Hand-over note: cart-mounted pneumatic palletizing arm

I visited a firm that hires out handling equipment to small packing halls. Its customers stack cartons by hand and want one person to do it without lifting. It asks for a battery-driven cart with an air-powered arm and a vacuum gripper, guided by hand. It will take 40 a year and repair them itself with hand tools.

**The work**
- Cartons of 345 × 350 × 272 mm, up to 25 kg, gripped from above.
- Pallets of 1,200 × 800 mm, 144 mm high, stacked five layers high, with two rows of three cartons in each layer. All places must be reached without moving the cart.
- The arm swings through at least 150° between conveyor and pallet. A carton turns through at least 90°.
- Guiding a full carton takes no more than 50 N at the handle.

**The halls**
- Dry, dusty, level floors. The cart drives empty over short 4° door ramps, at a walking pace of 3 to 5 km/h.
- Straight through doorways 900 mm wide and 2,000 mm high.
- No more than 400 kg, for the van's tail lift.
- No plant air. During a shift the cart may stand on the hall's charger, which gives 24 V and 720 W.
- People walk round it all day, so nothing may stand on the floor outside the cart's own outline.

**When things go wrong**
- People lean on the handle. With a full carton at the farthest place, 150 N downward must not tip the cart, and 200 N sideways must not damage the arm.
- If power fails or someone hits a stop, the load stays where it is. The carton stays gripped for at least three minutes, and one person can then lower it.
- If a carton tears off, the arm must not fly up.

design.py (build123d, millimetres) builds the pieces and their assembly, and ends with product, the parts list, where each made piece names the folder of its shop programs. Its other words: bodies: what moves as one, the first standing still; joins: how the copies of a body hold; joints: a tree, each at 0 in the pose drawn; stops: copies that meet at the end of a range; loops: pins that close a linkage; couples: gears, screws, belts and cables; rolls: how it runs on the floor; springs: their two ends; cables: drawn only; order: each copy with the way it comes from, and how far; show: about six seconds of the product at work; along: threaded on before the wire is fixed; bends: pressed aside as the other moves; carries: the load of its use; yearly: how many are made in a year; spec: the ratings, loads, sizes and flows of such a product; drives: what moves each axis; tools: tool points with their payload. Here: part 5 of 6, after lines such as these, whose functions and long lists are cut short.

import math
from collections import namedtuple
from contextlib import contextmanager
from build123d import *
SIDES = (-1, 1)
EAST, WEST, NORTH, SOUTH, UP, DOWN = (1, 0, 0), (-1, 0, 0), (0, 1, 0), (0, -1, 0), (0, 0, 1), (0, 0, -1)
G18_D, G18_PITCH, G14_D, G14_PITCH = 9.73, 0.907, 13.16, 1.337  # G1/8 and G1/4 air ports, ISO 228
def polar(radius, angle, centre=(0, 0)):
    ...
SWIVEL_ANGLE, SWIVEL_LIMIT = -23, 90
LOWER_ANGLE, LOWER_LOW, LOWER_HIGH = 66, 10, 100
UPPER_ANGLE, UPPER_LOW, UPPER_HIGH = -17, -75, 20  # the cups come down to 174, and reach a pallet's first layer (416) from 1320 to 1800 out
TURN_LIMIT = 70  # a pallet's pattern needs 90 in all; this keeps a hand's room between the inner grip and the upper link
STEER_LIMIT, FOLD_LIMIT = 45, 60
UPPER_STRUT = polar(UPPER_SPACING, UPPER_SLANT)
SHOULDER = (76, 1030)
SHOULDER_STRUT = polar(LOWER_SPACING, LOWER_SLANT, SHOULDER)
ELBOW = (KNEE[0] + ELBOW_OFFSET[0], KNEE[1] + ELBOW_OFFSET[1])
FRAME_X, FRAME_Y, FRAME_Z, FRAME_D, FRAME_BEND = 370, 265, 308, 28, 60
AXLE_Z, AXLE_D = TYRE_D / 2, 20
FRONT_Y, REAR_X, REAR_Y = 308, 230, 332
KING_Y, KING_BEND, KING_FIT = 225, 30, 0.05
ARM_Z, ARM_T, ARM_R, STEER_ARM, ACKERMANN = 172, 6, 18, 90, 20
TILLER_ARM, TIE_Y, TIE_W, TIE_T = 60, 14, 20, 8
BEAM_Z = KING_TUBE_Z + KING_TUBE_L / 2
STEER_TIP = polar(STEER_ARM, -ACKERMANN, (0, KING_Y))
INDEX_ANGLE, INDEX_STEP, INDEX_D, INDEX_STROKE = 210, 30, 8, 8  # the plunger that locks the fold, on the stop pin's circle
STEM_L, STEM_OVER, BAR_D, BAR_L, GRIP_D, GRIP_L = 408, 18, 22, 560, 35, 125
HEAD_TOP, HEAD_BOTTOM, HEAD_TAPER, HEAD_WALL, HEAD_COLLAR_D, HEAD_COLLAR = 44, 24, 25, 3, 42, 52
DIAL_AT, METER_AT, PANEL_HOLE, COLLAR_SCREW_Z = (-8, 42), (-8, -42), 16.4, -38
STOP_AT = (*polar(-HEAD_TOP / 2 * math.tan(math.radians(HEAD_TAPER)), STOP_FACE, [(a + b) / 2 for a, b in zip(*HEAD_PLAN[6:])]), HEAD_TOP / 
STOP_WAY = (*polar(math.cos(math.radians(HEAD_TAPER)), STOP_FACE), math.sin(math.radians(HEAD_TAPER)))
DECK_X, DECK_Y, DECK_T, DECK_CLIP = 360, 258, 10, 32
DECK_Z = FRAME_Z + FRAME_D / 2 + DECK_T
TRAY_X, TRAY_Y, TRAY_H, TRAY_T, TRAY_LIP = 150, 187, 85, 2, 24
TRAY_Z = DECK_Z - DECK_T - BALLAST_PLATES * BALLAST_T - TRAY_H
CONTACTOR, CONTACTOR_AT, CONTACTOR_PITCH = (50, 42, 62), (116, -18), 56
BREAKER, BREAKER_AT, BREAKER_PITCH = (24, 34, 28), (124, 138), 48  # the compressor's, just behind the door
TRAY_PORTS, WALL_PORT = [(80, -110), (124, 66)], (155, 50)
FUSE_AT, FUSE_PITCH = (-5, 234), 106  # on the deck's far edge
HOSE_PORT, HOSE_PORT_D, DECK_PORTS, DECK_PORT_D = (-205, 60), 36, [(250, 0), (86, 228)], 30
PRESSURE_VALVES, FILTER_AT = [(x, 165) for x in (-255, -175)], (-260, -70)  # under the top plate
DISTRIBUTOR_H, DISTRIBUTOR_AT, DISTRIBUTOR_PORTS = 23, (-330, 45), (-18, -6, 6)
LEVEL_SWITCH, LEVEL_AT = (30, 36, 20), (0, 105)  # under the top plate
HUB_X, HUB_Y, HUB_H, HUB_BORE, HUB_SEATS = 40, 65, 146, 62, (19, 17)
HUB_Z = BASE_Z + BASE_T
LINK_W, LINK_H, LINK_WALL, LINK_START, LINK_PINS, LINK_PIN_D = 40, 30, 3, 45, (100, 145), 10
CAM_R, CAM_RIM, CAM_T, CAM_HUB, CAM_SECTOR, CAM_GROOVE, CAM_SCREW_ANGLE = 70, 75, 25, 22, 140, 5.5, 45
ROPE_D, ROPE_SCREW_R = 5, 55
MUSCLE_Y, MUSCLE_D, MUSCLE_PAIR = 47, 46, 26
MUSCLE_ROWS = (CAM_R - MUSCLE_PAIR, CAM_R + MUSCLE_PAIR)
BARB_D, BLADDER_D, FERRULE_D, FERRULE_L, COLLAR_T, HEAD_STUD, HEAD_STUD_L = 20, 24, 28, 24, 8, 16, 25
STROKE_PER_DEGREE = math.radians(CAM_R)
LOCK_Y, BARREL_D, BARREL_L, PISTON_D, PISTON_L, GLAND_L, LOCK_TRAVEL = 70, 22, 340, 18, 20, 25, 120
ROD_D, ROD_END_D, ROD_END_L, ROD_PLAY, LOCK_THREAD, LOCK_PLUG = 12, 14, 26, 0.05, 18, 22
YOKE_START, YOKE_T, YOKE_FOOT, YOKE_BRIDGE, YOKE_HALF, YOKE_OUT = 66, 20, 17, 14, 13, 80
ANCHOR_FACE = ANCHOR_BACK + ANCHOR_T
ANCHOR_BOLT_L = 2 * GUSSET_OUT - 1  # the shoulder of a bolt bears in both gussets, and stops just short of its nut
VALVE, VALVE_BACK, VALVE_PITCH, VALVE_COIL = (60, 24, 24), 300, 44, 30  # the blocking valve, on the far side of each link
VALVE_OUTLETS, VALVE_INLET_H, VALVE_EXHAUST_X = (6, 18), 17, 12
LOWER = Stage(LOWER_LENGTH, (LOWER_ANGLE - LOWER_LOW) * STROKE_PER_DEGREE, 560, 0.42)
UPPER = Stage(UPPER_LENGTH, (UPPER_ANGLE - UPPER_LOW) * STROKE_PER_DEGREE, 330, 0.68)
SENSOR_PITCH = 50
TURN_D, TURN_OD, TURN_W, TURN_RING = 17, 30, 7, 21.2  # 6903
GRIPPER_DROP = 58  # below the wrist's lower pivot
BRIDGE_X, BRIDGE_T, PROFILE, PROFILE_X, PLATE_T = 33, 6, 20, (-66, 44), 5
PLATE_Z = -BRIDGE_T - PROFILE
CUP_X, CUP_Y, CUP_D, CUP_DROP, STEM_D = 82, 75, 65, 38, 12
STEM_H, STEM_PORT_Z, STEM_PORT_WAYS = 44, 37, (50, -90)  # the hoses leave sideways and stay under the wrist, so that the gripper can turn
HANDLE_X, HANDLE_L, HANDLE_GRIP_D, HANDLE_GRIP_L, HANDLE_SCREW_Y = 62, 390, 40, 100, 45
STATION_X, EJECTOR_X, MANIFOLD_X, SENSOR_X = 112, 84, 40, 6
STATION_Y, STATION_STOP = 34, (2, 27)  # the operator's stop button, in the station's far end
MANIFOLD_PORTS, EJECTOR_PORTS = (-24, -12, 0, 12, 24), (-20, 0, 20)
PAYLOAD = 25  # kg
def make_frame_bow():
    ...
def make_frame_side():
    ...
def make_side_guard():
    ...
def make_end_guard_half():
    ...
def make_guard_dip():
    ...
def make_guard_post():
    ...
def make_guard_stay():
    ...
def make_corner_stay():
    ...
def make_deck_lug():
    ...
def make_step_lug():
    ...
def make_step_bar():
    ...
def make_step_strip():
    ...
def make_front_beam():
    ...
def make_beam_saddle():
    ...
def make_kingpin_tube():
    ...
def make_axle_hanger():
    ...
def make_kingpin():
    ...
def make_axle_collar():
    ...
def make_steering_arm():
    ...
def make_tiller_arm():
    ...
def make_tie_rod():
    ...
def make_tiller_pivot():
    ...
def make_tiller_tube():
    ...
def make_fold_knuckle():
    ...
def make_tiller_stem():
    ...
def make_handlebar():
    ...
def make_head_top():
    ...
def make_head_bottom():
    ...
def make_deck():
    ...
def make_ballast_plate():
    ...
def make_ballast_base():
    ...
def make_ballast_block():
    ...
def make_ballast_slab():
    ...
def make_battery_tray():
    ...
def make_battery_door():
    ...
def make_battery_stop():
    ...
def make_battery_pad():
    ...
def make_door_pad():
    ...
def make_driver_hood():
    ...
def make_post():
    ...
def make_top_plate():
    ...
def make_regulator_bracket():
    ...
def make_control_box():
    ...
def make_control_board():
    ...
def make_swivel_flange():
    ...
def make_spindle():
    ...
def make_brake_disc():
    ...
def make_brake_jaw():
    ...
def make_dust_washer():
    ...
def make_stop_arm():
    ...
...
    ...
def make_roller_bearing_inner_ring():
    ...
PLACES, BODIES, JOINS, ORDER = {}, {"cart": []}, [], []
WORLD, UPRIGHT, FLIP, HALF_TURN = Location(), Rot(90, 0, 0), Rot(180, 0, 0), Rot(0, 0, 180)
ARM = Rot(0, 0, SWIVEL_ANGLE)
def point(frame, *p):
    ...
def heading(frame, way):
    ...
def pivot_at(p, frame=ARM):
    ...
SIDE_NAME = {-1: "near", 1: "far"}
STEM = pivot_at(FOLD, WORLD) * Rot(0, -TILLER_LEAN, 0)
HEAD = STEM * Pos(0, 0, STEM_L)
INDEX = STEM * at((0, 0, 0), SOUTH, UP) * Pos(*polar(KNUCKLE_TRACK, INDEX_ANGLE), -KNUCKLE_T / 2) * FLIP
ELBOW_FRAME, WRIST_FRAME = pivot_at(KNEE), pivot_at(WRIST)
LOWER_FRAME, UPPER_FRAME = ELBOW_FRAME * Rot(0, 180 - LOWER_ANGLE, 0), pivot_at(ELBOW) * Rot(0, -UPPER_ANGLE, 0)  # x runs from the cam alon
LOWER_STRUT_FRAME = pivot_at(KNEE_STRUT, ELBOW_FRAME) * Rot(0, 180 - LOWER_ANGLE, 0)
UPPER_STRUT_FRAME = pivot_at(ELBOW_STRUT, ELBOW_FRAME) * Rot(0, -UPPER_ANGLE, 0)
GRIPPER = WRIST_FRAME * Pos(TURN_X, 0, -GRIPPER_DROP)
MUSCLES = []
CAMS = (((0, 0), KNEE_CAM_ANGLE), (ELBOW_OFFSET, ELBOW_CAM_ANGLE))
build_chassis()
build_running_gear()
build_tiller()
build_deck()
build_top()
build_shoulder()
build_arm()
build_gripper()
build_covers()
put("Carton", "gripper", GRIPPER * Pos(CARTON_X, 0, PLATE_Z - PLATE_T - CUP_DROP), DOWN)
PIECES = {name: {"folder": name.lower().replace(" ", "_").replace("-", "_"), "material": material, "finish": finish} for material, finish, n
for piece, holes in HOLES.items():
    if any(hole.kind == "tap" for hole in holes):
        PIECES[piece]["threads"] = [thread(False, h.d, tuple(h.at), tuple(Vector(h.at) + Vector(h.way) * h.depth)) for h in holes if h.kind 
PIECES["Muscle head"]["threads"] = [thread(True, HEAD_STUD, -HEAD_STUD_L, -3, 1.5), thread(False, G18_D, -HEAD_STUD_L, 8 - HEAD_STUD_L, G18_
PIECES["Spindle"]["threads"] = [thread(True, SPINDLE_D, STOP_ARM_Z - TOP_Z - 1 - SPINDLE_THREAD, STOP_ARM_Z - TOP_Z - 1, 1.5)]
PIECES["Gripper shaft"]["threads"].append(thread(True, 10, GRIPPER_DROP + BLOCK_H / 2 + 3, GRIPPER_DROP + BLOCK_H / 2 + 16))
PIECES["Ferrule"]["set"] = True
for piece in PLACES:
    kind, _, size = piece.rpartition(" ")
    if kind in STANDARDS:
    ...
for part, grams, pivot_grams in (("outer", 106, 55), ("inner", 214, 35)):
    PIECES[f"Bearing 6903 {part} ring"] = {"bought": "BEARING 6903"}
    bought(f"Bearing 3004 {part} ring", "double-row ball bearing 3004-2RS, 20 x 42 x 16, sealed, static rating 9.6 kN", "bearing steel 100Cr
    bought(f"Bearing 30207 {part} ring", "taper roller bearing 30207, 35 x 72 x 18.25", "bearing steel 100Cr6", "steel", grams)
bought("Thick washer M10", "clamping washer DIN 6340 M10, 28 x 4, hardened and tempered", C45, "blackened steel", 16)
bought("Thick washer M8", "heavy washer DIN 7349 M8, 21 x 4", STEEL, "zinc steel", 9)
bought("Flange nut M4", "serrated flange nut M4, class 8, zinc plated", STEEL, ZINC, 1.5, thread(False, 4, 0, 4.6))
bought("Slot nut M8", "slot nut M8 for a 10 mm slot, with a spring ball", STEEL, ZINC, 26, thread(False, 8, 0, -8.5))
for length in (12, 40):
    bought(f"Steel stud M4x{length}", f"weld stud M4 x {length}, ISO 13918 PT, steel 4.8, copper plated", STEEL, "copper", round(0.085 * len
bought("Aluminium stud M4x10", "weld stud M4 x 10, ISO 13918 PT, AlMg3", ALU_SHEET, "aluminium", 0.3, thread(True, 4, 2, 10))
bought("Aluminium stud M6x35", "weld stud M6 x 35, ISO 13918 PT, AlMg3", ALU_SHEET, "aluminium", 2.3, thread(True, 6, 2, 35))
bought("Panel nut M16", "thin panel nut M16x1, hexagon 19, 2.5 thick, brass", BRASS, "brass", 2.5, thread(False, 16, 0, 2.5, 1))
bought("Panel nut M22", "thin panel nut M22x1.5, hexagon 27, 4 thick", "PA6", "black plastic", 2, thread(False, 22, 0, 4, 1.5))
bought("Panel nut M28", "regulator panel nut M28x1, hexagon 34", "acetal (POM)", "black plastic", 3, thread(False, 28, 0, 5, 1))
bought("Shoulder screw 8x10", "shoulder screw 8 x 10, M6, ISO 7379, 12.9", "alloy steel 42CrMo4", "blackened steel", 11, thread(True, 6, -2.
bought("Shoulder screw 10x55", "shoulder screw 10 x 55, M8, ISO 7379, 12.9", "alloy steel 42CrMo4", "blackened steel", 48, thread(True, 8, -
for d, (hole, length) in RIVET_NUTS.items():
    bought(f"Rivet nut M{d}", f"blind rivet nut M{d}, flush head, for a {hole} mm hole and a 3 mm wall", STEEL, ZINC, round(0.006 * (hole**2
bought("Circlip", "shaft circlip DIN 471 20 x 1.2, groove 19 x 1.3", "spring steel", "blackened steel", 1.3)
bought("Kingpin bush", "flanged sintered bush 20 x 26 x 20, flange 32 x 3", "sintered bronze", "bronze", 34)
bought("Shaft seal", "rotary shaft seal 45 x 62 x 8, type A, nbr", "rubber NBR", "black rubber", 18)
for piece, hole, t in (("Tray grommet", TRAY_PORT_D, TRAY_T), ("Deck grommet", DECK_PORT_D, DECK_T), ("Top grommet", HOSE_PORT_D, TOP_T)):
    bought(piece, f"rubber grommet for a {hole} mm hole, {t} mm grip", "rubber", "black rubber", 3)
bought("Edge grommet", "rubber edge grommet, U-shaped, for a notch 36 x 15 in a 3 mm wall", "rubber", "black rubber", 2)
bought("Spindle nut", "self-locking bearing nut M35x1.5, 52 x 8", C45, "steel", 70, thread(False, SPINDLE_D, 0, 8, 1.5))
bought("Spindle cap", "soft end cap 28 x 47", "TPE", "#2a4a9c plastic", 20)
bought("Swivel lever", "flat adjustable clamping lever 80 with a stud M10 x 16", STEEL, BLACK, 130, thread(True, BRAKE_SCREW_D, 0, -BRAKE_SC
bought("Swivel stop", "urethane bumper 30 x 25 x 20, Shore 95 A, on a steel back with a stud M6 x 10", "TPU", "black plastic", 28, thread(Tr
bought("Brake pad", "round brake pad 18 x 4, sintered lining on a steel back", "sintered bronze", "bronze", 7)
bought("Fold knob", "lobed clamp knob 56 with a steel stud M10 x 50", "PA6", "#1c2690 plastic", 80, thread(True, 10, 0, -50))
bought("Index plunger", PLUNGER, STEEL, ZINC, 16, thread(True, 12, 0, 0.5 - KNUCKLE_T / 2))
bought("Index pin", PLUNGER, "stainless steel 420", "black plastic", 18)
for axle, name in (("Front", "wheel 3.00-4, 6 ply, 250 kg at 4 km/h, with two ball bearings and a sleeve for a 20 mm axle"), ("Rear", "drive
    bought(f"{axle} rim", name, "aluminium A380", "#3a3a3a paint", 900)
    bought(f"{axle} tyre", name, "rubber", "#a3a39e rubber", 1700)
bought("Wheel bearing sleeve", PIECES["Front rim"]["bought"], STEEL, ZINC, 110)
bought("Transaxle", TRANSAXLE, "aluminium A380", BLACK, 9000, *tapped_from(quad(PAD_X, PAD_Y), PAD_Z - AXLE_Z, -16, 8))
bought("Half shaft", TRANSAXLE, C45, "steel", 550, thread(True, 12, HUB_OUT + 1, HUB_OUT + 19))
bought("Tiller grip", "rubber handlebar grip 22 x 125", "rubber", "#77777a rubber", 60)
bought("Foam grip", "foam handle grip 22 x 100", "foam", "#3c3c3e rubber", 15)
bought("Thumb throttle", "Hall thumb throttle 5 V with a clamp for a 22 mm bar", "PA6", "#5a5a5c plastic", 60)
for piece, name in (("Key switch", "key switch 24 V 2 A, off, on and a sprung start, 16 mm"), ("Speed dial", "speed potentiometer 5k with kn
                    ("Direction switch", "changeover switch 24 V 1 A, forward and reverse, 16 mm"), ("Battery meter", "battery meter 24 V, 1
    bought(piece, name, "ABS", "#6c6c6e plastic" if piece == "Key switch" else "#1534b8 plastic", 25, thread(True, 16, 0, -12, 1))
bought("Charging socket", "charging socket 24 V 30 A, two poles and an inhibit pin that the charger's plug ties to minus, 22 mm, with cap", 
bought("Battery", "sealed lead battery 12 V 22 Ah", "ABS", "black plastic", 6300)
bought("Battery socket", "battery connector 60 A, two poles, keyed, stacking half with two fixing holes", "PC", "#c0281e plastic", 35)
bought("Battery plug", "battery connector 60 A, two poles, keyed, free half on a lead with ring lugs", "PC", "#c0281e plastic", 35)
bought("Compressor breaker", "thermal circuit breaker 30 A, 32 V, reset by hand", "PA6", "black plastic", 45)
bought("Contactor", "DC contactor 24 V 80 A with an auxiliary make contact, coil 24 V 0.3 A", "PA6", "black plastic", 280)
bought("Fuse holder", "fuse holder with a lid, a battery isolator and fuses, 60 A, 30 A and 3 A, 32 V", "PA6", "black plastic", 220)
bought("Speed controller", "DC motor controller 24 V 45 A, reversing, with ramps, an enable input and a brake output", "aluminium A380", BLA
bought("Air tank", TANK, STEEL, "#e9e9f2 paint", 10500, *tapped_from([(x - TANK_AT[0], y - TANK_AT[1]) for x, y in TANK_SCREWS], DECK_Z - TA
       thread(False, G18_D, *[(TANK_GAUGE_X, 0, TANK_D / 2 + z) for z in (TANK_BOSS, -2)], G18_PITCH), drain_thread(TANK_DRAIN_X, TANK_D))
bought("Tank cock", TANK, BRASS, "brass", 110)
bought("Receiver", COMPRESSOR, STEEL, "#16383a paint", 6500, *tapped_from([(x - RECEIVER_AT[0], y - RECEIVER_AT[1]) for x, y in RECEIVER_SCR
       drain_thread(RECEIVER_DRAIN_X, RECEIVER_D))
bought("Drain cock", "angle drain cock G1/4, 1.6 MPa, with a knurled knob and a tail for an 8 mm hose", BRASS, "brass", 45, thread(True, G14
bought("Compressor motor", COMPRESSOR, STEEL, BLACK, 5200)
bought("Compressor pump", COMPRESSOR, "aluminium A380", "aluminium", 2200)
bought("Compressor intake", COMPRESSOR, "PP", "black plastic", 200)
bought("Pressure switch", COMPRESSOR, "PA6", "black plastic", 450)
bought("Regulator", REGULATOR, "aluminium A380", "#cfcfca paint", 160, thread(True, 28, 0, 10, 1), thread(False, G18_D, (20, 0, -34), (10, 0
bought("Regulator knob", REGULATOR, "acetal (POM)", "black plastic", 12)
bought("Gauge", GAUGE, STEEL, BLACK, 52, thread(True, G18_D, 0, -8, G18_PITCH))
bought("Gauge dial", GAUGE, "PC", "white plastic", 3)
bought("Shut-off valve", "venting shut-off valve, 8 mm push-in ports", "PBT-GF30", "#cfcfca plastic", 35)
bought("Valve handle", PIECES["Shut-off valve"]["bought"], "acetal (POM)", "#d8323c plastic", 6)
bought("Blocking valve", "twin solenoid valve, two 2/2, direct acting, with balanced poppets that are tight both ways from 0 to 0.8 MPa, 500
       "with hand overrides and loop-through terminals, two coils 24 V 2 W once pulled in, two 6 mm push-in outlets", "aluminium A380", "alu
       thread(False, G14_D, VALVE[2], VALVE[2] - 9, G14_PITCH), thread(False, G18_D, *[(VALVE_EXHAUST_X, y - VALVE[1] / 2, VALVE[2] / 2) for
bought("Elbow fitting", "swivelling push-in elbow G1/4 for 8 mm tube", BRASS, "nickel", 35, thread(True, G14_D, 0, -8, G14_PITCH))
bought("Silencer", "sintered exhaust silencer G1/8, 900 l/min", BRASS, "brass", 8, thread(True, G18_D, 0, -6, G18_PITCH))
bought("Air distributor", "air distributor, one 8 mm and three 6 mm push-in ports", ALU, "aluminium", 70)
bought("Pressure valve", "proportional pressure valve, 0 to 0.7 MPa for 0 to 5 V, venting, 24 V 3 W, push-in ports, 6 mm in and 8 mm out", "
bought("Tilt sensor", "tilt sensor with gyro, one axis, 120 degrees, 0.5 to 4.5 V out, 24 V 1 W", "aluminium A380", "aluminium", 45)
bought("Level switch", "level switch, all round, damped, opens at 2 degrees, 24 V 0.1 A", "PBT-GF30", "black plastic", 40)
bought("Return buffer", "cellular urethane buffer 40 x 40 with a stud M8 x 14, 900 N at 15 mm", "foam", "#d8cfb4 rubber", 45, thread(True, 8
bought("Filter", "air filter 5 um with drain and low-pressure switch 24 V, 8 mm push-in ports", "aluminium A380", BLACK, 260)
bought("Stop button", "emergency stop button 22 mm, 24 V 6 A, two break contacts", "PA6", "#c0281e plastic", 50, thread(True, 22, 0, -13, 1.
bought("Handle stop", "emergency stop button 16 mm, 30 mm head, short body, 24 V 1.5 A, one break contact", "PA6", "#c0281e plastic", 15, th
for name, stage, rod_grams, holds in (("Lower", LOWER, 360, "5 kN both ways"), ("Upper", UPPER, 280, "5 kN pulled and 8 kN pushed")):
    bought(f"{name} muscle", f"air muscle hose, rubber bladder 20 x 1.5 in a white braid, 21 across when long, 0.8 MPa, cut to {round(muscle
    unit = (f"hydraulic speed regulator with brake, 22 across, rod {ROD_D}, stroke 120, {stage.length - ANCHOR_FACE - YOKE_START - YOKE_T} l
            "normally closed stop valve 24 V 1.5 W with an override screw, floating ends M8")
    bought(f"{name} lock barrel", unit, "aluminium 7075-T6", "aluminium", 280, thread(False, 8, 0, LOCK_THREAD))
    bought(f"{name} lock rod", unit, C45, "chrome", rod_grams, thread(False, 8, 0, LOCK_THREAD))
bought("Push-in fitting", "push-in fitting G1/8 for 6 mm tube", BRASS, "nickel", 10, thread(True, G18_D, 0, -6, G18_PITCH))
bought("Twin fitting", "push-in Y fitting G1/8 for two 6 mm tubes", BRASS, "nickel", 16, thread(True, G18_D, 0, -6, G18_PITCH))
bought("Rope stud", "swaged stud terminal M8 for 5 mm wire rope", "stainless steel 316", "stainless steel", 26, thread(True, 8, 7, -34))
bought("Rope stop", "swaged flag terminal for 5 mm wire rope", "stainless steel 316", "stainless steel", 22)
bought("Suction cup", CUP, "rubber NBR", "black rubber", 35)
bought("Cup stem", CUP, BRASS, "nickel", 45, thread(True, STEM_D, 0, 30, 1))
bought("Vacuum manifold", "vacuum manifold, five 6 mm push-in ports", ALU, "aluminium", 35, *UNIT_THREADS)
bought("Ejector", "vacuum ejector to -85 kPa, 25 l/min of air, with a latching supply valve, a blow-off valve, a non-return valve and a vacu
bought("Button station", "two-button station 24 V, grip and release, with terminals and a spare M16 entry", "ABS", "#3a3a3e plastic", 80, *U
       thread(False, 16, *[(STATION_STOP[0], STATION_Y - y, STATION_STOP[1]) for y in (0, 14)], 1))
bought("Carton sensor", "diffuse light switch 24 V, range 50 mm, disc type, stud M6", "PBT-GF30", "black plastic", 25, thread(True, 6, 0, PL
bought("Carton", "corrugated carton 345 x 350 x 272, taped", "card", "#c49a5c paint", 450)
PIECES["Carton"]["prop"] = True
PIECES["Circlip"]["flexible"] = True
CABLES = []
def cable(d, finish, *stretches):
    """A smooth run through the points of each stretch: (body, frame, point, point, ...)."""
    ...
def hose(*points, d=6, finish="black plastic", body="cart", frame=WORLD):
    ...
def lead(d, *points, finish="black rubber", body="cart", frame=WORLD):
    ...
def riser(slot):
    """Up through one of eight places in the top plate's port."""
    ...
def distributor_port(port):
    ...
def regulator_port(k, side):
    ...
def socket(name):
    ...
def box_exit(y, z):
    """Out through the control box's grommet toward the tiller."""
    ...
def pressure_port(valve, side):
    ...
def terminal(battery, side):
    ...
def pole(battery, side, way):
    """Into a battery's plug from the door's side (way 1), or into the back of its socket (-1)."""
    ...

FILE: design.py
def contactor_stud(x, side, z):
    return [(CONTACTOR_AT[0] + x, CONTACTOR_AT[1] + side * (CONTACTOR[1] / 2 + out), TRAY_Z + TRAY_T + z) for out in (0, 14)]


def breaker_stud(x, z):
    return [(BREAKER_AT[0] + x, BREAKER_AT[1] - BREAKER[1] / 2 - out, TRAY_Z + TRAY_T + z) for out in (0, 12)]


def to_fuses(shift):
    """Out through the tray's end wall, round the ballast's corner, and up through the deck."""
    return [*[(TRAY_X + x, WALL_PORT[0] + shift, TRAY_Z + WALL_PORT[1]) for x in (-9, 6)], (176 - shift, 180, 190), (160 - shift, 210 - shift, 204), (112, 226 - shift, 240),
            *[(DECK_PORTS[1][0] + shift, DECK_PORTS[1][1] - shift, DECK_Z + z) for z in (-36, 0)]]


def muscle_port(stage, y, v):
    return [(stage.length - ANCHOR_FACE + HEAD_STUD_L + x, y, v) for x in (28, 20)]


def valve_inlet(stage, way):
    return [(stage.length - VALVE_BACK + way * x, LINK_W / 2 + VALVE[2] + VALVE_INLET_H, 0) for x in (40, 24)]


def valve_plug(stage, x, y, v):
    """A point from the middle of the end of a blocking valve's coils."""
    return stage.length - VALVE_BACK - VALVE[0] / 2 - VALVE_COIL + x, (LINK_W + VALVE[2]) / 2 + y, v


# The five lines that go up the arm: their place across its far side, and their height in the elbow
Lane = namedtuple("Lane", "y high")
EJECTOR_HOSE, ARM_CABLE, UPPER_HOSE, STAGE_CABLE, LOWER_HOSE = Lane(24, 12), Lane(31, 4), Lane(39, -5), Lane(46, -13), Lane(53, 0)


def up_to_shoulder(lane):
    """The arch that takes up the swivel, the way up behind the hub, and in under the shoulder's stop.

    The lines hang free all this way: 440 of them lie between the port and the hub's top, and either end of the swivel asks for 370 at most."""
    y = lane.y
    return [("cart", WORLD, (-196, y + 22, 836)),
            ("shoulder", ARM, (-180, y, 868), (-135, y, 871), (-98, y, 856), (-68, y, 860), (-54, y, 890), (-58, y, 960), (-72, y, 1032), (-48, y, 1060), (0, y, 1057), (28, y, 1056), (44, y, 1056), (58, y, 1063))]


def up_lower_link(lane, *points):
    return ("lower link", LOWER_FRAME, (800, lane.y, -19), (720, lane.y, -19), *points)


def round_elbow(lane, *points):
    """Off the top of the lower link, past the cams under the elbow's far cover, and over the rope keeper's way."""
    return [("lower link", LOWER_FRAME, (400, lane.y, -19), (190, lane.y, -19), (85, 70, -16 - lane.high)), ("elbow", ELBOW_FRAME, (8 - lane.high / 2, 72, lane.high - 8), *points)]


def along_upper_strut(y):
    """Over the strut's eye, and along the far edge of its top."""
    return ("upper strut", UPPER_STRUT_FRAME, (50, y, 24), (100, y + 2, 19), (200, y + 3, 19), (400, y + 3, 19), (570, y + 3, 19), (700, y, 21), (760, y, 26), (822, y, 42))


def on_cam(body, frame, centre, angle, y):
    (x, z), (dx, dz) = polar(CAM_R, angle, centre), polar(1, angle - 90)
    return [body, point(frame, x, y, z), heading(frame, (dx, 0, dz))]


for name, stage, frame, (centre, angle) in (("lower", LOWER, LOWER_FRAME, CAMS[0]), ("upper", UPPER, UPPER_FRAME, CAMS[1])):
    for y in (-MUSCLE_Y, MUSCLE_Y):
        wrap = [on_cam("elbow", ELBOW_FRAME, centre, angle + CAM_SECTOR / 2 - turn, y) for turn in (0, 30)]
        stud = [f"{name} yoke", point(frame, YOKE_START + stage.stroke - 38, y, CAM_R), heading(frame, EAST)]
        CABLES.append({"d": ROPE_D, "finish": "stainless steel", "through": [*wrap, on_cam(f"{name} link", frame, (0, 0), 90, y), stud]})

# Air: the supply, the regulators, and the three hoses up the arm
hose((283, 128, 577), (305, 124, 582), (362, 70, 592), (392, 10, 546), (394, -30, 470), (382, -90, 446), (354, -144, 480), (325, -160, 504), (303.5, -160, 505), d=8)
hose((-193, -160, 689), (-182, -163, 706), (-170, -205, 738), (-172, -243, 788), (-176, -205, 832), (-168, -110, 842), (-134, -52, 832), (-134, -14, 817), (-158, 0, 812), (-172, 0, 812), d=8)
hose((-224, 0, 812), (-236, -2, 813), (-254, -28, 820), (-238, -110, 826), (-214, -190, 820), (-222, -238, 798), (-232, -252, 766), (-210, -260, 746), (-180, -262, 778), (-160, -262, 820), (-182, -266, 840),
     (-210, -268, 810), (-236, -270, 756), (-246, -256, 700), (-244, -242, 662), (-218, -234, 641), (-178, -226, 638), (-144, -208, 656), (-136, -168, 692), (-152, -110, 720), (-178, -76, 746),
     (-208, -70, 758), (-222, -70, 758), d=8)  # its slack hangs in a coil over the plate's edge
hose((-298, -70, 758), (-305, -69, 758), (-323, -58, 759), (-330, -36, 761), (DISTRIBUTOR_AT[0], -2, 762), d=8)
hose(*distributor_port(0), (-250, 30, 742), (-212, 44, 742), *riser(6), (-215, 38, 830), (-248, 4, 836), *regulator_port(0, -1))
hose(*distributor_port(2), (-250, 54, 746), (-226, 58, 744), *riser(4), (-226, 64, 824), (-252, 77, 831), *regulator_port(1, -1))
hose(*regulator_port(0, 1)[::-1], (-250, 24, 830), (-222, 45, 822), *riser(5)[::-1], (-218, 60, 730), (-221, 95, 722), (-220, 150, 746), (-220, 205, 742), (-226, 238, 736), (-248, 242, 752), *pressure_port(0, 1))
hose(*regulator_port(1, 1)[::-1], (-248, 94, 838), (-220, 76, 826), *riser(3)[::-1], (-212, 78, 742), (-211, 108, 736), (-210, 150, 746), (-210, 205, 742), (-204, 238, 736), (-182, 242, 752), *pressure_port(1, 1))
cable(8, "black plastic", ("cart", WORLD, *pressure_port(0, -1)[::-1], (-258, 90, 744), (-260, 80, 706), (-232, 76, 684), (-206, 72, 712), *riser(2)), *up_to_shoulder(LOWER_HOSE),
      up_lower_link(LOWER_HOSE, *valve_inlet(LOWER, 1)))
cable(8, "black plastic", ("cart", WORLD, *pressure_port(1, -1)[::-1], (-166, 90, 748), (-144, 80, 716), (-166, 72, 688), (-195, 68, 712), *riser(1)), *up_to_shoulder(UPPER_HOSE), up_lower_link(UPPER_HOSE),
      *round_elbow(UPPER_HOSE, (48, 71, 22), (84, 71, 28), (112, 71, 8), (118, 71, -34), (146, 72, -70)), ("upper link", UPPER_FRAME, (70, 70, 0), (160, 56, 0), (400, 56, 0), *valve_inlet(UPPER, -1)))
cable(6, "black plastic", ("cart", WORLD, *distributor_port(1), (-254, 40, 748), (-236, 40, 718), (-208, 44, 714), (-198, 51, 740), *riser(7)), *up_to_shoulder(EJECTOR_HOSE), up_lower_link(EJECTOR_HOSE),
      *round_elbow(EJECTOR_HOSE, (60, 72, 44), (100, 72, 49), (130, 70, 49), (166, 42, 67), (204, 8, 69)), along_upper_strut(5),
      ("wrist", WRIST_FRAME, (80, 3, 122), (125, 0, 104), (156, -2, 66)), ("gripper", GRIPPER, (112, -8, 86), (97, -16, 54), (EJECTOR_X, -20, 30), (EJECTOR_X, -20, 16)))

# From each blocking valve to the high muscle on either side, and from that to the low one
for body, stage, frame in (("lower link", LOWER, LOWER_FRAME), ("upper link", UPPER, UPPER_FRAME)):
    x, outlet, (low, high) = stage.length - ANCHOR_FACE, stage.length - VALVE_BACK + VALVE[0] / 2 + 12, MUSCLE_ROWS
    for s, port, way in ((1, 1, [(x - 35, 52, 10)]), (-1, 0, [(x - 55, 28, 10), (x - 40, 15, 20), (x - 36, -12, 21), (x - 26, -44, 20)])):
        start = [(outlet + out, LINK_W / 2 + VALVE_OUTLETS[port], 0) for out in (0, 16)]
        hose(*start, *way, (x + 8, s * 65, 26), (x + 52, s * 70, 42), (x + 78, s * 63, 68), (x + 70, s * 55, 90), *muscle_port(stage, s * (MUSCLE_Y + 6), high), body=body, frame=frame)
        hose(*muscle_port(stage, s * (MUSCLE_Y - 6), high)[::-1], (x + 70, s * 42, 87), (x + 76, s * 44, CAM_R), (x + 70, s * 46, 53), *muscle_port(stage, s * MUSCLE_Y, low), body=body, frame=frame)

# From each blocking valve's terminals to the far oil lock, and on to the near one
for body, stage, frame in (("lower link", LOWER, LOWER_FRAME), ("upper link", UPPER, UPPER_FRAME)):
    x, under = stage.length - ANCHOR_FACE - LOCK_PLUG, CAM_R - BARREL_D / 2
    lead(3, valve_plug(stage, 8, 11, 6), valve_plug(stage, 14, 24, 8), valve_plug(stage, 50, 42, 8), (x - 35, 76, 8), (x - 8, 74, 30), (x - 4, LOCK_Y, under), body=body, frame=frame)
    lead(3, (x + 4, LOCK_Y, under), (x + 9, 68, 34), (x + 14, 48, 24), (x + 15, 0, 22), (x + 14, -48, 25), (x + 6, -68, 36), (x, -LOCK_Y, under), body=body, frame=frame)

VACUUM = {"finish": "#4f93dc plastic", "body": "gripper", "frame": GRIPPER}
PORT_Z = PLATE_Z - PLATE_T + STEM_PORT_Z
hose((EJECTOR_X, 0, 16), (EJECTOR_X, 0, 26), (78, 0, 42), (62, 0, 48), (46, 0, 42), (MANIFOLD_X, 0, 24), (MANIFOLD_X, 0, 0), **VACUUM)
for s in SIDES:
    front, rear = [[(*polar(r, s * way, (x, s * CUP_Y)), PORT_Z) for r in (STEM_D / 2, STEM_D)] for x, way in ((CUP_X, STEM_PORT_WAYS[1]), (-CUP_X, STEM_PORT_WAYS[0]))]
    hose(*front, (80, s * 44, 24), (70, s * 28, 50), (52, s * 15, 52), (MANIFOLD_X, s * 12, 28), (MANIFOLD_X, s * 12, 0), **VACUUM)
    hose(*rear, (-40, s * 110, 2), (5, s * 113, -2), (33, s * 98, -3), (45, s * 76, 4), (48, s * 66, 32), (47, s * 46, 50), (42, s * 26, 36), (MANIFOLD_X, s * 24, 14), (MANIFOLD_X, s * 24, 0), **VACUUM)

# Power: batteries, fuses, contactor and the two motors
RED = "#b02020 rubber"
lead(6, *terminal(0, -1), (46, -140, 200), (52, -60, 204), (58, 60, 206), (62, 140, 204), (62, 176, 184), (62, 170, 154), *pole(0, -1, 1))
lead(6, *terminal(0, 1), (48, -4, 195), (62, 60, 196), (82, 140, 200), (88, 176, 182), (82, 170, 154), *pole(0, 1, 1), finish=RED)
lead(6, *terminal(1, -1), (42, 36, 194), (48, 90, 194), (52, 138, 196), (54, 166, 184), (59, 162, 167), *pole(1, -1, 1))
lead(6, *terminal(1, 1), (46, 156, 209), (68, 158, 212), (76, 168, 192), (77, 163, 169), *pole(1, 1, 1), finish=RED)
lead(6, *pole(0, 1, -1)[::-1], (78, 26, 148), (70, 16, 156), (62, 26, 163), *pole(1, -1, -1))
lead(7, *pole(1, 1, -1)[::-1], (86, 32, 170), (98, 44, 190), (102, 110, 194), (116, 144, 189), *to_fuses(-4), (78, 236, 352), (60, 241, 364), (40, 242, 364), finish=RED)
lead(8, *contactor_stud(0, 1, 52), (114, 70, 204), (112, 130, 202), (122, 157, 192), *to_fuses(4), (84, 223, 354), (62, 225, 367), (40, 226, 367))
lead(7, *pole(0, -1, -1)[::-1], (60, 10, 146), (68, -50, 152), (96, -84, 172), (122, -78, 186), *contactor_stud(10, -1, 51)[::-1])
lead(9, *contactor_stud(-12, -1, 53), (92, -80, 194), (82, -102, 178), (80, -110, 150), (80, -110, 132), (72, -80, 108), (40, -30, 106), (-4, -22, 110), (-21, -52, 109), (-20, -82, 119))
lead(8, (-32, -82, 119), (-31, -52, 110), (-18, -10, 112), (40, -10, 112), (140, -60, 112), (182, -92, 150), (212, -100, 178), (240, -100, 178))
lead(4, (241, -140, 186), (228, -144, 188), (222, -162, 188), (234, -178, 186), (247, -179, 185))
lead(7, *contactor_stud(16, 1, 38), (136, 60, 176), (134, 92, 164), *breaker_stud(6, 20)[::-1], finish=RED)
lead(9, *breaker_stud(-5, 20), (118, 86, 164), (122, 71, 152), (124, 70, 132), (132, 96, 116), (150, 130, 118), (180, 135, 150), (202, 122, 215), (232, 55, 282), (250, 7, 315), (250, 7, 345), (246, 16, 450), (240, 42, 575),
     (234, 75, 625), (234, 93, 630))
lead(9, (203, 110, 640), (188, 110, 640), (160, 116, 632), (140, 120, 618), (130, 120, 615))
lead(8, (160, 190, 747), (163, 180, 752), (175, 176, 763), (190, 178, 768), (208, 180, 768), (232, 192, 742), (222, 218, 650), (196, 230, 500), (150, 240, 410), (70, 238, 400), (32, 234, 390), (24, 234, 374))

# Control: the box's supply, the tiller, and the sensors and valves
lead(7, *contactor_stud(4, 1, 26), (122, 44, 165), (124, 60, 150), (124, 61, 128), (126, 90, 106), (146, 142, 106), (188, 146, 150), (198, 130, 228), (222, 50, 284), (243, -4, 315), (243, -4, 345), (228, 4, 500), (220, 40, 690),
     (222, 130, 750), (208, 160, 768), (190, 161, 768), (168, 152, 754), socket("supply"))
cable(7, "black rubber", ("cart", WORLD, (-26, -82, 114), (-26, -66, 102), (-26, -40, 100), (20, -2, 98), (150, 0, 112), (192, -4, 165), (205, -6, 235), (248, -8, 290), (256, -6, 320), (248, -14, 354), (212, -34, 350),
                          (160, -37, 337), (0, -37, 336), (-250, -37, 336), (-355, -37, 338), (-400, 2, 338), (-440, 28, 328)),
      ("tiller", STEM, (14, 22, -165), (0, 22, -115), (0, 31, -80), (-22, 35, 0)),
      ("stem", STEM, (0, 33, 80), (0, 23, 130), (0, 21, 170), (0, 21, 250), (0, 23, 305), (-4, 44, 350), (-4, 52, 374), (-5, 52, 388), (-16, 48, 400), (-18, 42, 420), (-8, 42, STEM_L + HEAD_TOP - 20)))
IN_HEAD = {"body": "stem", "frame": HEAD}
lead(4, (-14, -135, -15), (-18, -120, -34), (-10, -75, -44), (-4, -52, -34), (-5, -52, -20), (-18, -46, -4), (-16, -42, 14), (*METER_AT, HEAD_TOP - 20), **IN_HEAD)
for s in SIDES:
    lead(3, (-8, s * 35, 28), (-12, s * 20, 26), (-24, s * 8, 20), (-30, s * 2, 14), **IN_HEAD)
lead(3, (-4, 36, 30), (0, 21, 30), (-4, 6, 30), **IN_HEAD)
lead(3, (-8, 49, 28), (-11, 53, 20), tuple(Vector(STOP_AT) - 20 * Vector(STOP_WAY)), **IN_HEAD)
lead(4, (120, 166, 747), (122, 156, 747), (135, 147, 744), socket("stop"))
lead(3, (160, 190, 741), (156, 170, 742), (128, 122, 750), (98, 98, 746), socket("charger"))  # the charging socket's inhibit pin
lead(3, socket("level switch"), (74, 100, 748), (60, 130, 760), *box_exit(154, 765), (20, 146, 764), (17, 128, 765), (LEVEL_AT[0] + 10, LEVEL_AT[1] + LEVEL_SWITCH[1] / 2, 765))
lead(4, socket("upper pressure"), (66, 128, 758), (64, 148, 769), *box_exit(156, 771), (10, 165, 771), (-90, 172, 770), (-125, 181, 760), (PRESSURE_VALVES[1][0] + 28, 182, 756))
lead(4, socket("lower pressure"), (70, 138, 754), (68, 156, 768), *box_exit(162, 771), (10, 170, 771), (-90, 184, 764), (-145, 204, 738), (-195, 202, 722), (-216, 178, 720), (PRESSURE_VALVES[0][0] + 26, 165, 721))
lead(4, socket("air switch"), (74, 150, 752), *box_exit(160, 765), (16, 162, 765), (-90, 158, 763), (-136, 112, 760), (-160, 55, 758), (-200, 5, 755), (-243, -30, 755), (-250, -48, 755))
cable(5, "black rubber", ("cart", WORLD, socket("stages"), (88, 158, 754), *box_exit(169, 765), (16, 171, 765), (-88, 166, 756), (-134, 112, 748), (-160, 60, 740), (-190, 60, 748), *[(*HOSE_PORT, p[2]) for p in riser(0)]),
      *up_to_shoulder(STAGE_CABLE), up_lower_link(STAGE_CABLE, (625, STAGE_CABLE.y, -19), valve_plug(LOWER, 38, 20, -12), valve_plug(LOWER, 18, 11, -2)))

cable(5, "black rubber", ("lower link", LOWER_FRAME, valve_plug(LOWER, 0, 4, 0), valve_plug(LOWER, -20, 5, 0), (470, 48, -12)), *round_elbow(STAGE_CABLE, (48, 78, 16), (84, 79, 26), (108, 79, 6), (112, 78, -38), (138, 72, -77)),
      ("upper link", UPPER_FRAME, (70, 66, -8), (160, 36, -4), valve_plug(UPPER, -40, 0, 0), valve_plug(UPPER, 0, 0, 0)))
lead(3, valve_plug(LOWER, 24, 4, 11), valve_plug(LOWER, 22, 2, 19), (LOWER.sensor + 4, 25, 23), (LOWER.sensor, 15, 22), body="lower link", frame=LOWER_FRAME)
lead(3, valve_plug(UPPER, 12, 0, 11), valve_plug(UPPER, 0, 0, 21), (380, 32, 23), (UPPER.sensor + 12, 27, 22), (UPPER.sensor + 6, 15, 22), body="upper link", frame=UPPER_FRAME)
cable(7, "#8c8c88 rubber", ("cart", WORLD, socket("arm"), (112, 150, 752), (90, 172, 762), *box_exit(177, 768), (16, 179, 768), (-88, 174, 748), (-128, 114, 738), (-140, 56, 728), (-176, 50, 726), (-192, 57, 750), *riser(0)),
      *up_to_shoulder(ARM_CABLE), up_lower_link(ARM_CABLE), *round_elbow(ARM_CABLE, (62, 72, 35), (100, 72, 39), (134, 72, 40), (174, 48, 62), (210, 15, 66)), along_upper_strut(12),
      ("wrist", WRIST_FRAME, (76, 12, 104), (92, 6, 56)), ("gripper", GRIPPER, (68, 6, 70), (94, 12, 50), (STATION_X - 8, 14, PLATE_Z + 50)))
CABLES.append({"d": 11, "finish": "#bdbbb4 plastic", "through": CABLES[-1]["through"][-5:]})  # its spiral wrap, from wrist to gripper
lead(4, (STATION_X - 4, -34, -4), (106, -45, -5), (96, -50, -7), (86, -44, -10), (EJECTOR_X, -31, -12), body="gripper", frame=GRIPPER)
lead(3, (STATION_X + 2, -34, -14), (112, -46, -22), (98, -40, -38), (60, -10, -40), (SENSOR_X + 16, 0, -38), body="gripper", frame=GRIPPER)
lead(3, *[(STATION_X + STATION_STOP[0], y, PLATE_Z + STATION_STOP[1]) for y in (0, STATION_Y - 20)], body="gripper", frame=GRIPPER)  # the stop button's two cores


def hinge(name, on, moves, frame, axis, span=None, **more):
    return {"name": name, "type": "hinge", "on": on, "moves": moves, "at": point(frame, 0, 0, 0), "axis": heading(frame, axis), **({"range": list(span)} if span else {}), **more}


def loop(first, second, frame, axis):
    return {"between": [first, second], "at": point(frame, 0, 0, 0), "axis": heading(frame, axis)}


def reach(shoulder, elbow):
    """The muscles' strokes that raise the two links by so many degrees."""
    return {"lower stroke": shoulder * STROKE_PER_DEGREE, "upper stroke": elbow * STROKE_PER_DEGREE}


SWIVEL_RANGE = (-SWIVEL_LIMIT - SWIVEL_ANGLE, SWIVEL_LIMIT - SWIVEL_ANGLE)
LOWER_RANGE, UPPER_RANGE = (LOWER_LOW - LOWER_ANGLE, LOWER_HIGH - LOWER_ANGLE), (UPPER_LOW - UPPER_ANGLE, UPPER_HIGH - UPPER_ANGLE)
JOINTS = [
    hinge("swivel", "cart", "shoulder", Pos(0, 0, HUB_Z + HUB_H / 2), UP, SWIVEL_RANGE, holds_by=["Brake pad-2", "Brake disc-1"]),
    hinge("shoulder", "shoulder", "lower link", pivot_at(SHOULDER), SOUTH, LOWER_RANGE),
    hinge("lower strut", "shoulder", "lower strut", pivot_at(SHOULDER_STRUT), SOUTH),
    hinge("elbow level", "lower link", "elbow", ELBOW_FRAME, SOUTH),
    hinge("elbow", "elbow", "upper link", pivot_at(ELBOW), SOUTH, UPPER_RANGE),
    hinge("upper strut", "elbow", "upper strut", UPPER_STRUT_FRAME, SOUTH),
    hinge("wrist level", "upper link", "wrist", WRIST_FRAME, SOUTH),
    hinge("gripper turn", "wrist", "gripper", GRIPPER * Pos(0, 0, GRIPPER_DROP), UP, (-TURN_LIMIT, TURN_LIMIT), holds_by="hand"),
    hinge("steering", "cart", "tiller", Pos(-FRAME_X, 0, BEAM_Z), UP, (-STEER_LIMIT, STEER_LIMIT), holds_by="hand"),
    hinge("tiller fold", "tiller", "stem", STEM, SOUTH, (0, FOLD_LIMIT), holds_by=["Index pin-1", "Fold knuckle-1"], after={"fold catch": INDEX_STROKE}),  # the knob only takes up the play
    {"name": "fold catch", "type": "slide", "on": "stem", "moves": "fold catch", "at": point(INDEX, 0, 0, 0), "axis": heading(INDEX, UP), "range": [0, INDEX_STROKE], "holds_by": ["Index plunger-1", "Index pin-1"]},
]
LOOPS = [loop("lower strut", "elbow", LOWER_STRUT_FRAME, SOUTH), loop("upper strut", "wrist", pivot_at(UPPER_STRUT, WRIST_FRAME), SOUTH)]
for name, stage, frame, span in (("lower", LOWER, LOWER_FRAME, LOWER_RANGE), ("upper", UPPER, UPPER_FRAME, UPPER_RANGE)):
    JOINTS.append({"name": f"{name} stroke", "type": "slide", "on": f"{name} link", "moves": f"{name} yoke", "at": point(frame, YOKE_START + stage.stroke + YOKE_T + FERRULE_L, -MUSCLE_Y, MUSCLE_ROWS[0]),
                   "axis": heading(frame, EAST), "flexes": f"{name.capitalize()} muscle-1", "range": [STROKE_PER_DEGREE * angle for angle in span]})
for s, side in SIDE_NAME.items():
    JOINTS += [
        hinge(f"{side} kingpin", "cart", f"{side} kingpin", Pos(-FRAME_X, s * KING_Y, BEAM_Z), UP),
        hinge(f"{side} tie rod", "tiller", f"{side} tie rod", Pos(TILLER_ARM - FRAME_X, s * TIE_Y, ARM_Z - TIE_T / 2), UP),
        hinge(f"{side} front wheel", f"{side} kingpin", f"{side} front wheel", Pos(-FRAME_X, s * FRONT_Y, AXLE_Z), NORTH),
        hinge(f"{side} rear wheel", "cart", f"{side} rear wheel", Pos(REAR_X, s * REAR_Y, AXLE_Z), NORTH),
    ]
    LOOPS.append(loop(f"{side} tie rod", f"{side} kingpin", Pos(STEER_TIP[0] - FRAME_X, s * STEER_TIP[1], ARM_Z - TIE_T / 2), UP))
FLOWS = [{"of": "air", "bar": 6, "bore": 4, "in": point(frame, stage.length - ANCHOR_FACE + HEAD_STUD_L + 2, -MUSCLE_Y, MUSCLE_ROWS[0]),
          "out": point(frame, YOKE_START + stage.stroke + YOKE_T + 60, -MUSCLE_Y, MUSCLE_ROWS[0])} for stage, frame in ((LOWER, LOWER_FRAME), (UPPER, UPPER_FRAME))]
STOPS = [
    ("swivel", SWIVEL_RANGE[0], "Swivel stop-1", "Stop arm-1"), ("swivel", SWIVEL_RANGE[1], "Swivel stop-2", "Stop arm-1"),
    ("shoulder", LOWER_RANGE[0], "Lower link-1", "End stop-1"), ("shoulder", LOWER_RANGE[1], "Lower link-1", "Shoulder stop-1"),
    ("elbow", UPPER_RANGE[0], "Upper strut-1", "End stop-2"), ("elbow", UPPER_RANGE[1], "Upper link-1", "End stop-3"),
    ("lower stroke", STROKE_PER_DEGREE * LOWER_RANGE[0], "Lower link-1", "End stop-1"), ("upper stroke", STROKE_PER_DEGREE * UPPER_RANGE[0], "Upper strut-1", "End stop-2"),
    ("gripper turn", -TURN_LIMIT, "Spring pin 6x20-2", "Wrist cheek-2"), ("gripper turn", TURN_LIMIT, "Spring pin 6x20-2", "Wrist cheek-1"),
    ("steering", -STEER_LIMIT, "Tiller arm-1", "Spring pin 10x60-1"), ("steering", STEER_LIMIT, "Tiller arm-1", "Spring pin 10x60-2"),
    ("tiller fold", 0, "Fold knuckle-2", "Spring pin 6x20-1"), ("tiller fold", FOLD_LIMIT, "Fold knuckle-2", "Spring pin 6x20-1"),
]


def copies(piece, shape):
    return [place * shape for place in PLACES[piece]]


product = {
    "name": "Cart-mounted pneumatic palletizing arm",
    "yearly": 40,
    "pieces": PIECES,
    "bodies": BODIES,
    "joins": JOINS,
    "joints": JOINTS,
    "loops": LOOPS,
    "stops": [{"joint": joint, "at": angle, "between": pair} for joint, angle, *pair in STOPS],
    "couples": [{"follows": joint, "drive": stroke, "ratio": 1 / STROKE_PER_DEGREE, "cable": True} for joint, stroke in (("shoulder", "lower stroke"), ("elbow", "upper stroke"))],
    "springs": MUSCLES,
    "bends": [["Return buffer-1", "Lower strut-1"]],
    # A muscle's pull falls as it shortens. Each stage's figure is for the pose that asks most, the lower link at its lowest and the upper one level,
    # at the pressure of its locked regulator, less the valve's head and the bladders' stretch, which leaves no peak above it. The oil locks are the brakes.
    "drives": [
        *[{"joint": joint, "by": by, "rated": pull, "peak": pull, "speed": 22, "brake": True} for joint, by, pull in (
            ("lower stroke", ["Lower muscle-1", "Muscle tail-1"], muscle_pull(LOWER, 0)), ("upper stroke", ["Upper muscle-1", "Muscle tail-5"], muscle_pull(UPPER, -UPPER_LOW)))],
        *[{"joint": f"{side} rear wheel", "by": ["Transaxle-1", f"Half shaft-{k + 1}"], "rated": 11, "peak": 35, "speed": 490, "brake": True} for k, side in enumerate(SIDE_NAME.values())],
    ],
    "tools": [{"on": "Gripper plate-1", "at": point(GRIPPER, 0, 0, PLATE_Z - PLATE_T - CUP_DROP), "payload_kg": PAYLOAD}],
    "rolls": {"along": [1, 0, 0], "wheels": [[f"{side} {axle} wheel", f"{axle.capitalize()} tyre-{k + 1}"] for axle in ("front", "rear") for k, side in enumerate(SIDE_NAME.values())]},
    "carries": [{"on": [f"Cup stem-{k}" for k in range(1, 5)], "newtons": round(9.81 * PAYLOAD)}],
    "cables": CABLES,
    "order": ORDER,
    "show": [
        {"move": {"roll": 250}, "seconds": 1},
        {"move": reach(-20, -24), "seconds": 1.5},
        {"move": reach(6, 2), "seconds": 1.5},
        {"move": {"swivel": 95, "gripper turn": -65}, "seconds": 1.6},
        {"move": reach(-6, -17), "seconds": 1.1},
        {"move": {**reach(0, 0), "swivel": 0, "gripper turn": 0, "steering": 25}, "seconds": 1.6},
    ],
    "spec": {"grams": 385000, "volts": 24, "watts": 720, "flows": FLOWS},
}

if __name__ == "__main__":
    assembly = Compound(children=[
        *copies("Frame bow", make_frame_bow()),  # Frame bow
        *copies("Frame side", make_frame_side()),  # Frame side
        *copies("Deck lug", make_deck_lug()),  # Deck lug
        *copies("Axle hanger", make_axle_hanger()),  # Axle hanger
        *copies("Beam saddle", make_beam_saddle()),  # Beam saddle

        *copies("Front beam", make_front_beam()),  # Front beam
        *copies("Kingpin tube", make_kingpin_tube()),  # Kingpin tube
        *copies("Guard stay", make_guard_stay()),  # Guard stay
        *copies("Side guard", make_side_guard()),  # Side guard
        *copies("Guard post", make_guard_post()),  # Guard post
        *copies("Guard dip", make_guard_dip()),  # Guard dip
        *copies("Step lug", make_step_lug()),  # Step lug
        *copies("End guard half", make_end_guard_half()),  # End guard half
        *copies("Corner stay", make_corner_stay()),  # Corner stay
        *copies("Step strip", make_step_strip()),  # Step strip
        *copies("Step bar", make_step_bar()),  # Step bar
        *copies("Kingpin", make_kingpin()),  # Kingpin
        *copies("Steering arm", make_steering_arm()),  # Steering arm
        *copies("Axle collar", make_axle_collar()),  # Axle collar
        *copies("Tiller tube", make_tiller_tube()),  # Tiller tube
        *copies("Tiller pivot", make_tiller_pivot()),  # Tiller pivot
        *copies("Tiller arm", make_tiller_arm()),  # Tiller arm
        *copies("Tie rod", make_tie_rod()),  # Tie rod
        *copies("Fold knuckle", make_fold_knuckle()),  # Fold knuckle
        *copies("Tiller stem", make_tiller_stem()),  # Tiller stem
        *copies("Handlebar", make_handlebar()),  # Handlebar
        *copies("Head bottom", make_head_bottom()),  # Head bottom
        *copies("Head top", make_head_top()),  # Head top
        *copies("Deck", make_deck()),  # Deck
        *copies("Post", make_post()),  # Post
        *copies("Ballast block", make_ballast_block()),  # Ballast block
        *copies("Ballast plate", make_ballast_plate()),  # Ballast plate
        *copies("Ballast base", make_ballast_base()),  # Ballast base
        *copies("Ballast slab", make_ballast_slab()),  # Ballast slab
        *copies("Battery pad", make_battery_pad()),  # Battery pad
        *copies("Battery tray", make_battery_tray()),  # Battery tray
        *copies("Battery stop", make_battery_stop()),  # Battery stop
        *copies("Driver hood", make_driver_hood()),  # Driver hood
        *copies("Battery door", make_battery_door()),  # Battery door
        *copies("Door pad", make_door_pad()),  # Door pad
        *copies("Top plate", make_top_plate()),  # Top plate
        *copies("Control box", make_control_box()),  # Control box
        *copies("Control board", make_control_board()),  # Control board
        *copies("Regulator bracket", make_regulator_bracket()),  # Regulator bracket
        *copies("Swivel flange", make_swivel_flange()),  # Swivel flange
        *copies("Spindle", make_spindle()),  # Spindle
        *copies("Brake disc", make_brake_disc()),  # Brake disc
        *copies("Swivel hub", make_swivel_hub()),  # Swivel hub
        *copies("Shoulder base", make_shoulder_base()),  # Shoulder base
        *copies("Dust washer", make_dust_washer()),  # Dust washer
        *copies("Stop arm", make_stop_arm()),  # Stop arm
        *copies("Stop bar", make_stop_bar()),  # Stop bar
        *copies("Shoulder cheek", make_shoulder_cheek()),  # Shoulder cheek
        *copies("Brake cheek", make_brake_cheek()),  # Brake cheek
        *copies("Brake jaw", make_brake_jaw()),  # Brake jaw
        *copies("Shoulder tie", make_shoulder_tie()),  # Shoulder tie
        *copies("Shoulder stop", make_shoulder_stop()),  # Shoulder stop
        *copies("Lower link", make_lower_link()),  # Lower link
        *copies("Link eye", make_link_eye()),  # Link eye
        *copies("Bearing spacer", make_bearing_spacer()),  # Bearing spacer
        *copies("Shoulder eye", make_shoulder_eye()),  # Shoulder eye
        *copies("Long bearing spacer", make_long_bearing_spacer()),  # Long bearing spacer
        *copies("Anchor", make_anchor()),  # Anchor
        *copies("Long gusset", make_long_gusset()),  # Long gusset
        *copies("Anchor gusset", make_anchor_gusset()),  # Anchor gusset
        *copies("Link bracket", make_link_bracket()),  # Link bracket
        *copies("Rope keeper", make_rope_keeper()),  # Rope keeper
        *copies("Lower cover", make_lower_cover()),  # Lower cover
        *copies("Ferrule", make_ferrule()),  # Ferrule
        *copies("Muscle tail", make_muscle_tail()),  # Muscle tail
        *copies("Muscle head", make_muscle_head()),  # Muscle head
        *copies("Yoke", make_yoke()),  # Yoke
        *copies("Shoulder spacer", make_shoulder_spacer()),  # Shoulder spacer
        *copies("Shoulder pin", make_shoulder_pin()),  # Shoulder pin
        *copies("Elbow cheek", make_elbow_cheek()),  # Elbow cheek
        *copies("Cheek tie", make_cheek_tie()),  # Cheek tie
        *copies("End stop", make_end_stop()),  # End stop
        *copies("Cam", make_cam()),  # Cam
        *copies("Pivot washer", make_pivot_washer()),  # Pivot washer
        *copies("Cam pin", make_cam_pin()),  # Cam pin
        *copies("Lower strut", make_lower_strut()),  # Lower strut
        *copies("Short pin", make_short_pin()),  # Short pin
        *copies("Upper link", make_upper_link()),  # Upper link
        *copies("Upper cover", make_upper_cover()),  # Upper cover
        *copies("Wrist block", make_wrist_block()),  # Wrist block
        *copies("Turn spacer", make_turn_spacer()),  # Turn spacer
        *copies("Wrist cheek", make_wrist_cheek()),  # Wrist cheek
        *copies("Upper strut", make_upper_strut()),  # Upper strut
        *copies("Gripper shaft", make_gripper_shaft()),  # Gripper shaft
        *copies("Gripper bridge", make_gripper_bridge()),  # Gripper bridge
        *copies("Gripper rail", make_gripper_rail()),  # Gripper rail
        *copies("Gripper plate", make_gripper_plate()),  # Gripper plate
        *copies("Standoff", make_standoff()),  # Standoff
        *copies("Gripper handle", make_gripper_handle()),  # Gripper handle
        *copies("Clamp washer", make_clamp_washer()),  # Clamp washer
        *copies("Joint bracket", make_joint_bracket()),  # Joint bracket
        *copies("Elbow cover", make_elbow_cover()),  # Elbow cover
        *copies("Wrist cover", make_wrist_cover()),  # Wrist cover
        *copies("Shoulder cover", make_shoulder_cover()),  # Shoulder cover
        *copies("Air distributor", make_air_distributor()),  # Air distributor
        *copies("Air tank", make_tank()),  # Air tank
        *copies("Aluminium stud M4x10", make_weld_stud(4, 10)),  # Aluminium stud M4x10
        *copies("Aluminium stud M6x35", make_weld_stud(6, 35)),  # Aluminium stud M6x35
        *copies("Battery", make_battery()),  # Battery
        *copies("Battery meter", make_panel_unit(24, 4)),  # Battery meter
        *copies("Battery plug", make_battery_plug()),  # Battery plug
        *copies("Battery socket", make_battery_socket()),  # Battery socket
        *copies("Bearing 30207 inner ring", make_roller_bearing_inner_ring()),  # Bearing 30207 inner ring
        *copies("Bearing 30207 outer ring", make_roller_bearing_outer_ring()),  # Bearing 30207 outer ring
        *copies("Bearing 3004 inner ring", make_pivot_inner_ring()),  # Bearing 3004 inner ring
        *copies("Bearing 3004 outer ring", make_pivot_outer_ring()),  # Bearing 3004 outer ring
        *copies("Bearing 6903 inner ring", make_plain_ring(TURN_RING, TURN_D, TURN_W)),  # Bearing 6903 inner ring
        *copies("Bearing 6903 outer ring", make_outer_ring(TURN_OD, TURN_RING, TURN_W)),  # Bearing 6903 outer ring
        *copies("Blocking valve", make_blocking_valve()),  # Blocking valve
        *copies("Brake pad", make_brake_pad()),  # Brake pad
        *copies("Button station", make_station()),  # Button station
        *copies("Carton", make_carton()),  # Carton
        *copies("Carton sensor", make_carton_sensor()),  # Carton sensor
        *copies("Charging socket", make_panel_unit(30, 6, neck=22)),  # Charging socket
        *copies("Circlip", make_circlip()),  # Circlip
        *copies("Compressor breaker", make_footed_unit(BREAKER, 16, BREAKER_PITCH)),  # Compressor breaker
        *copies("Compressor intake", make_compressor_intake()),  # Compressor intake
        *copies("Compressor motor", make_compressor_motor()),  # Compressor motor
        *copies("Compressor pump", make_compressor_pump()),  # Compressor pump
        *copies("Contactor", make_footed_unit(CONTACTOR, 20, CONTACTOR_PITCH)),  # Contactor
        *copies("Countersunk screw M8x25", make_countersunk_screw(8, 25)),  # Countersunk screw M8x25
        *copies("Cup stem", make_cup_stem()),  # Cup stem
        *copies("Deck grommet", make_grommet(DECK_PORT_D, DECK_T)),  # Deck grommet
        *copies("Direction switch", make_panel_unit(22, 3)),  # Direction switch
        *copies("Dowel 5x16", make_dowel(5, 16)),  # Dowel 5x16
        *copies("Dowel 8x20", make_dowel(8, 20)),  # Dowel 8x20
        *copies("Drain cock", make_drain_cock()),  # Drain cock
        *copies("Edge grommet", make_edge_grommet()),  # Edge grommet
        *copies("Ejector", make_ported_block((20, 62, 30), EJECTOR_PORTS)),  # Ejector
        *copies("Elbow fitting", make_elbow_fitting()),  # Elbow fitting
        *copies("Filter", make_air_unit(40, 110, 56)),  # Filter
        *copies("Flange nut M4", make_nut(4, 7, 4.6, flange=10)),  # Flange nut M4
        *copies("Foam grip", make_grip(HANDLE_GRIP_D, HANDLE_GRIP_L)),  # Foam grip
        *copies("Fold knob", make_hand_knob(56, 40, 10, 50, 8)),  # Fold knob
        *copies("Front rim", make_rim(driven=False)),  # Front rim
        *copies("Front tyre", make_tyre()),  # Front tyre
        *copies("Fuse holder", make_footed_unit((40, 90, 42), 20, FUSE_PITCH)),  # Fuse holder
        *copies("Gauge", make_gauge()),  # Gauge
        *copies("Gauge dial", make_gauge_dial()),  # Gauge dial
        *copies("Half shaft", make_half_shaft()),  # Half shaft
        *copies("Handle stop", make_handle_stop()),  # Handle stop
        *copies("Index pin", make_index_pin()),  # Index pin
        *copies("Index plunger", make_index_plunger()),  # Index plunger
        *copies("Key switch", make_panel_unit(24, 6, key=True)),  # Key switch
        *copies("Kingpin bush", make_bush()),  # Kingpin bush
        *copies("Level switch", make_footed_unit(LEVEL_SWITCH, 16, SENSOR_PITCH)),  # Level switch
        *copies("Lock nut M10", make_nut(10, 16, 8.4, collar=3)),  # Lock nut M10
        *copies("Lock nut M12", make_nut(12, 18, 10.8, collar=3.6)),  # Lock nut M12
        *copies("Lock nut M8", make_nut(8, 13, 6.8, collar=2.4)),  # Lock nut M8
        *copies("Lower lock barrel", make_lock_barrel()),  # Lower lock barrel
        *copies("Lower lock rod", make_lock_rod(LOWER, LOWER_HIGH - LOWER_LOW)),  # Lower lock rod
        *copies("Lower muscle", make_muscle_sleeve(LOWER)),  # Lower muscle
        *copies("Nut M10", make_nut(10, 16, 8.4)),  # Nut M10
        *copies("Nut M6", make_nut(6, 10, 5.2)),  # Nut M6
        *copies("Nut M8", make_nut(8, 13, 6.8)),  # Nut M8
        *copies("Panel nut M16", make_nut(16, 19, 2.5)),  # Panel nut M16
        *copies("Panel nut M22", make_nut(22, 27, 4)),  # Panel nut M22
        *copies("Panel nut M28", make_nut(28, 34, 5)),  # Panel nut M28
        *copies("Pressure switch", make_pressure_switch()),  # Pressure switch
        *copies("Pressure valve", make_air_unit(52, 70, 68)),  # Pressure valve
        *copies("Push-in fitting", make_fitting(G18_D)),  # Push-in fitting
        *copies("Rear rim", make_rim(driven=True)),  # Rear rim
        *copies("Rear tyre", make_tyre()),  # Rear tyre
        *copies("Receiver", make_receiver()),  # Receiver
        *copies("Regulator", make_regulator()),  # Regulator
        *copies("Regulator knob", make_regulator_knob()),  # Regulator knob
        *copies("Return buffer", make_buffer()),  # Return buffer
        *copies("Rivet nut M5", make_rivet_nut(5)),  # Rivet nut M5
        *copies("Rivet nut M8", make_rivet_nut(8)),  # Rivet nut M8
        *copies("Rope stop", make_rope_stop()),  # Rope stop
        *copies("Rope stud", make_rope_stud()),  # Rope stud
        *copies("Screw M10x20", make_screw(10, 20)),  # Screw M10x20
        *copies("Screw M10x25", make_screw(10, 25)),  # Screw M10x25
        *copies("Screw M12x110", make_screw(12, 110)),  # Screw M12x110
        *copies("Screw M12x30", make_screw(12, 30)),  # Screw M12x30
        *copies("Screw M4x10", make_screw(4, 10)),  # Screw M4x10
        *copies("Screw M4x12", make_screw(4, 12)),  # Screw M4x12
        *copies("Screw M4x30", make_screw(4, 30)),  # Screw M4x30
        *copies("Screw M4x50", make_screw(4, 50)),  # Screw M4x50
        *copies("Screw M4x60", make_screw(4, 60)),  # Screw M4x60
        *copies("Screw M5x12", make_screw(5, 12)),  # Screw M5x12
        *copies("Screw M5x20", make_screw(5, 20)),  # Screw M5x20
        *copies("Screw M5x30", make_screw(5, 30)),  # Screw M5x30
        *copies("Screw M5x35", make_screw(5, 35)),  # Screw M5x35
        *copies("Screw M5x45", make_screw(5, 45)),  # Screw M5x45
        *copies("Screw M6x12", make_screw(6, 12)),  # Screw M6x12
        *copies("Screw M6x16", make_screw(6, 16)),  # Screw M6x16
        *copies("Screw M6x20", make_screw(6, 20)),  # Screw M6x20
        *copies("Screw M8x20", make_screw(8, 20)),  # Screw M8x20
        *copies("Screw M8x25", make_screw(8, 25)),  # Screw M8x25
        *copies("Screw M8x30", make_screw(8, 30)),  # Screw M8x30
        *copies("Screw M8x35", make_screw(8, 35)),  # Screw M8x35
        *copies("Screw M8x40", make_screw(8, 40)),  # Screw M8x40
        *copies("Screw M8x45", make_screw(8, 45)),  # Screw M8x45
        *copies("Screw M8x50", make_screw(8, 50)),  # Screw M8x50
        *copies("Shaft seal", make_shaft_seal()),  # Shaft seal
        *copies("Shoulder screw 10x55", make_shoulder_screw(LINK_PIN_D - 0.03, ANCHOR_BOLT_L, 8, 13, 16, 7)),  # Shoulder screw 10x55
        *copies("Shoulder screw 8x10", make_shoulder_screw(8, 10, 6, 11, 13, 5.5)),  # Shoulder screw 8x10
        *copies("Shut-off valve", make_cock()),  # Shut-off valve
        *copies("Silencer", make_silencer()),  # Silencer
        *copies("Slot nut M8", make_slot_nut()),  # Slot nut M8
        *copies("Speed controller", make_footed_unit((50, 76, 28), 30, 90)),  # Speed controller
        *copies("Speed dial", make_panel_unit(24, 10)),  # Speed dial
        *copies("Spindle cap", make_cap()),  # Spindle cap
        *copies("Spindle nut", make_spindle_nut()),  # Spindle nut
        *copies("Spring pin 10x40", make_spring_pin(10, 40)),  # Spring pin 10x40
        *copies("Spring pin 10x50", make_spring_pin(10, 50)),  # Spring pin 10x50
        *copies("Spring pin 10x60", make_spring_pin(10, 60)),  # Spring pin 10x60
        *copies("Spring pin 6x20", make_spring_pin(6, 20)),  # Spring pin 6x20
        *copies("Spring pin 8x32", make_spring_pin(8, 32)),  # Spring pin 8x32
        *copies("Spring pin 8x60", make_spring_pin(8, 60)),  # Spring pin 8x60
        *copies("Steel stud M4x12", make_weld_stud(4, 12)),  # Steel stud M4x12
        *copies("Steel stud M4x40", make_weld_stud(4, 40)),  # Steel stud M4x40
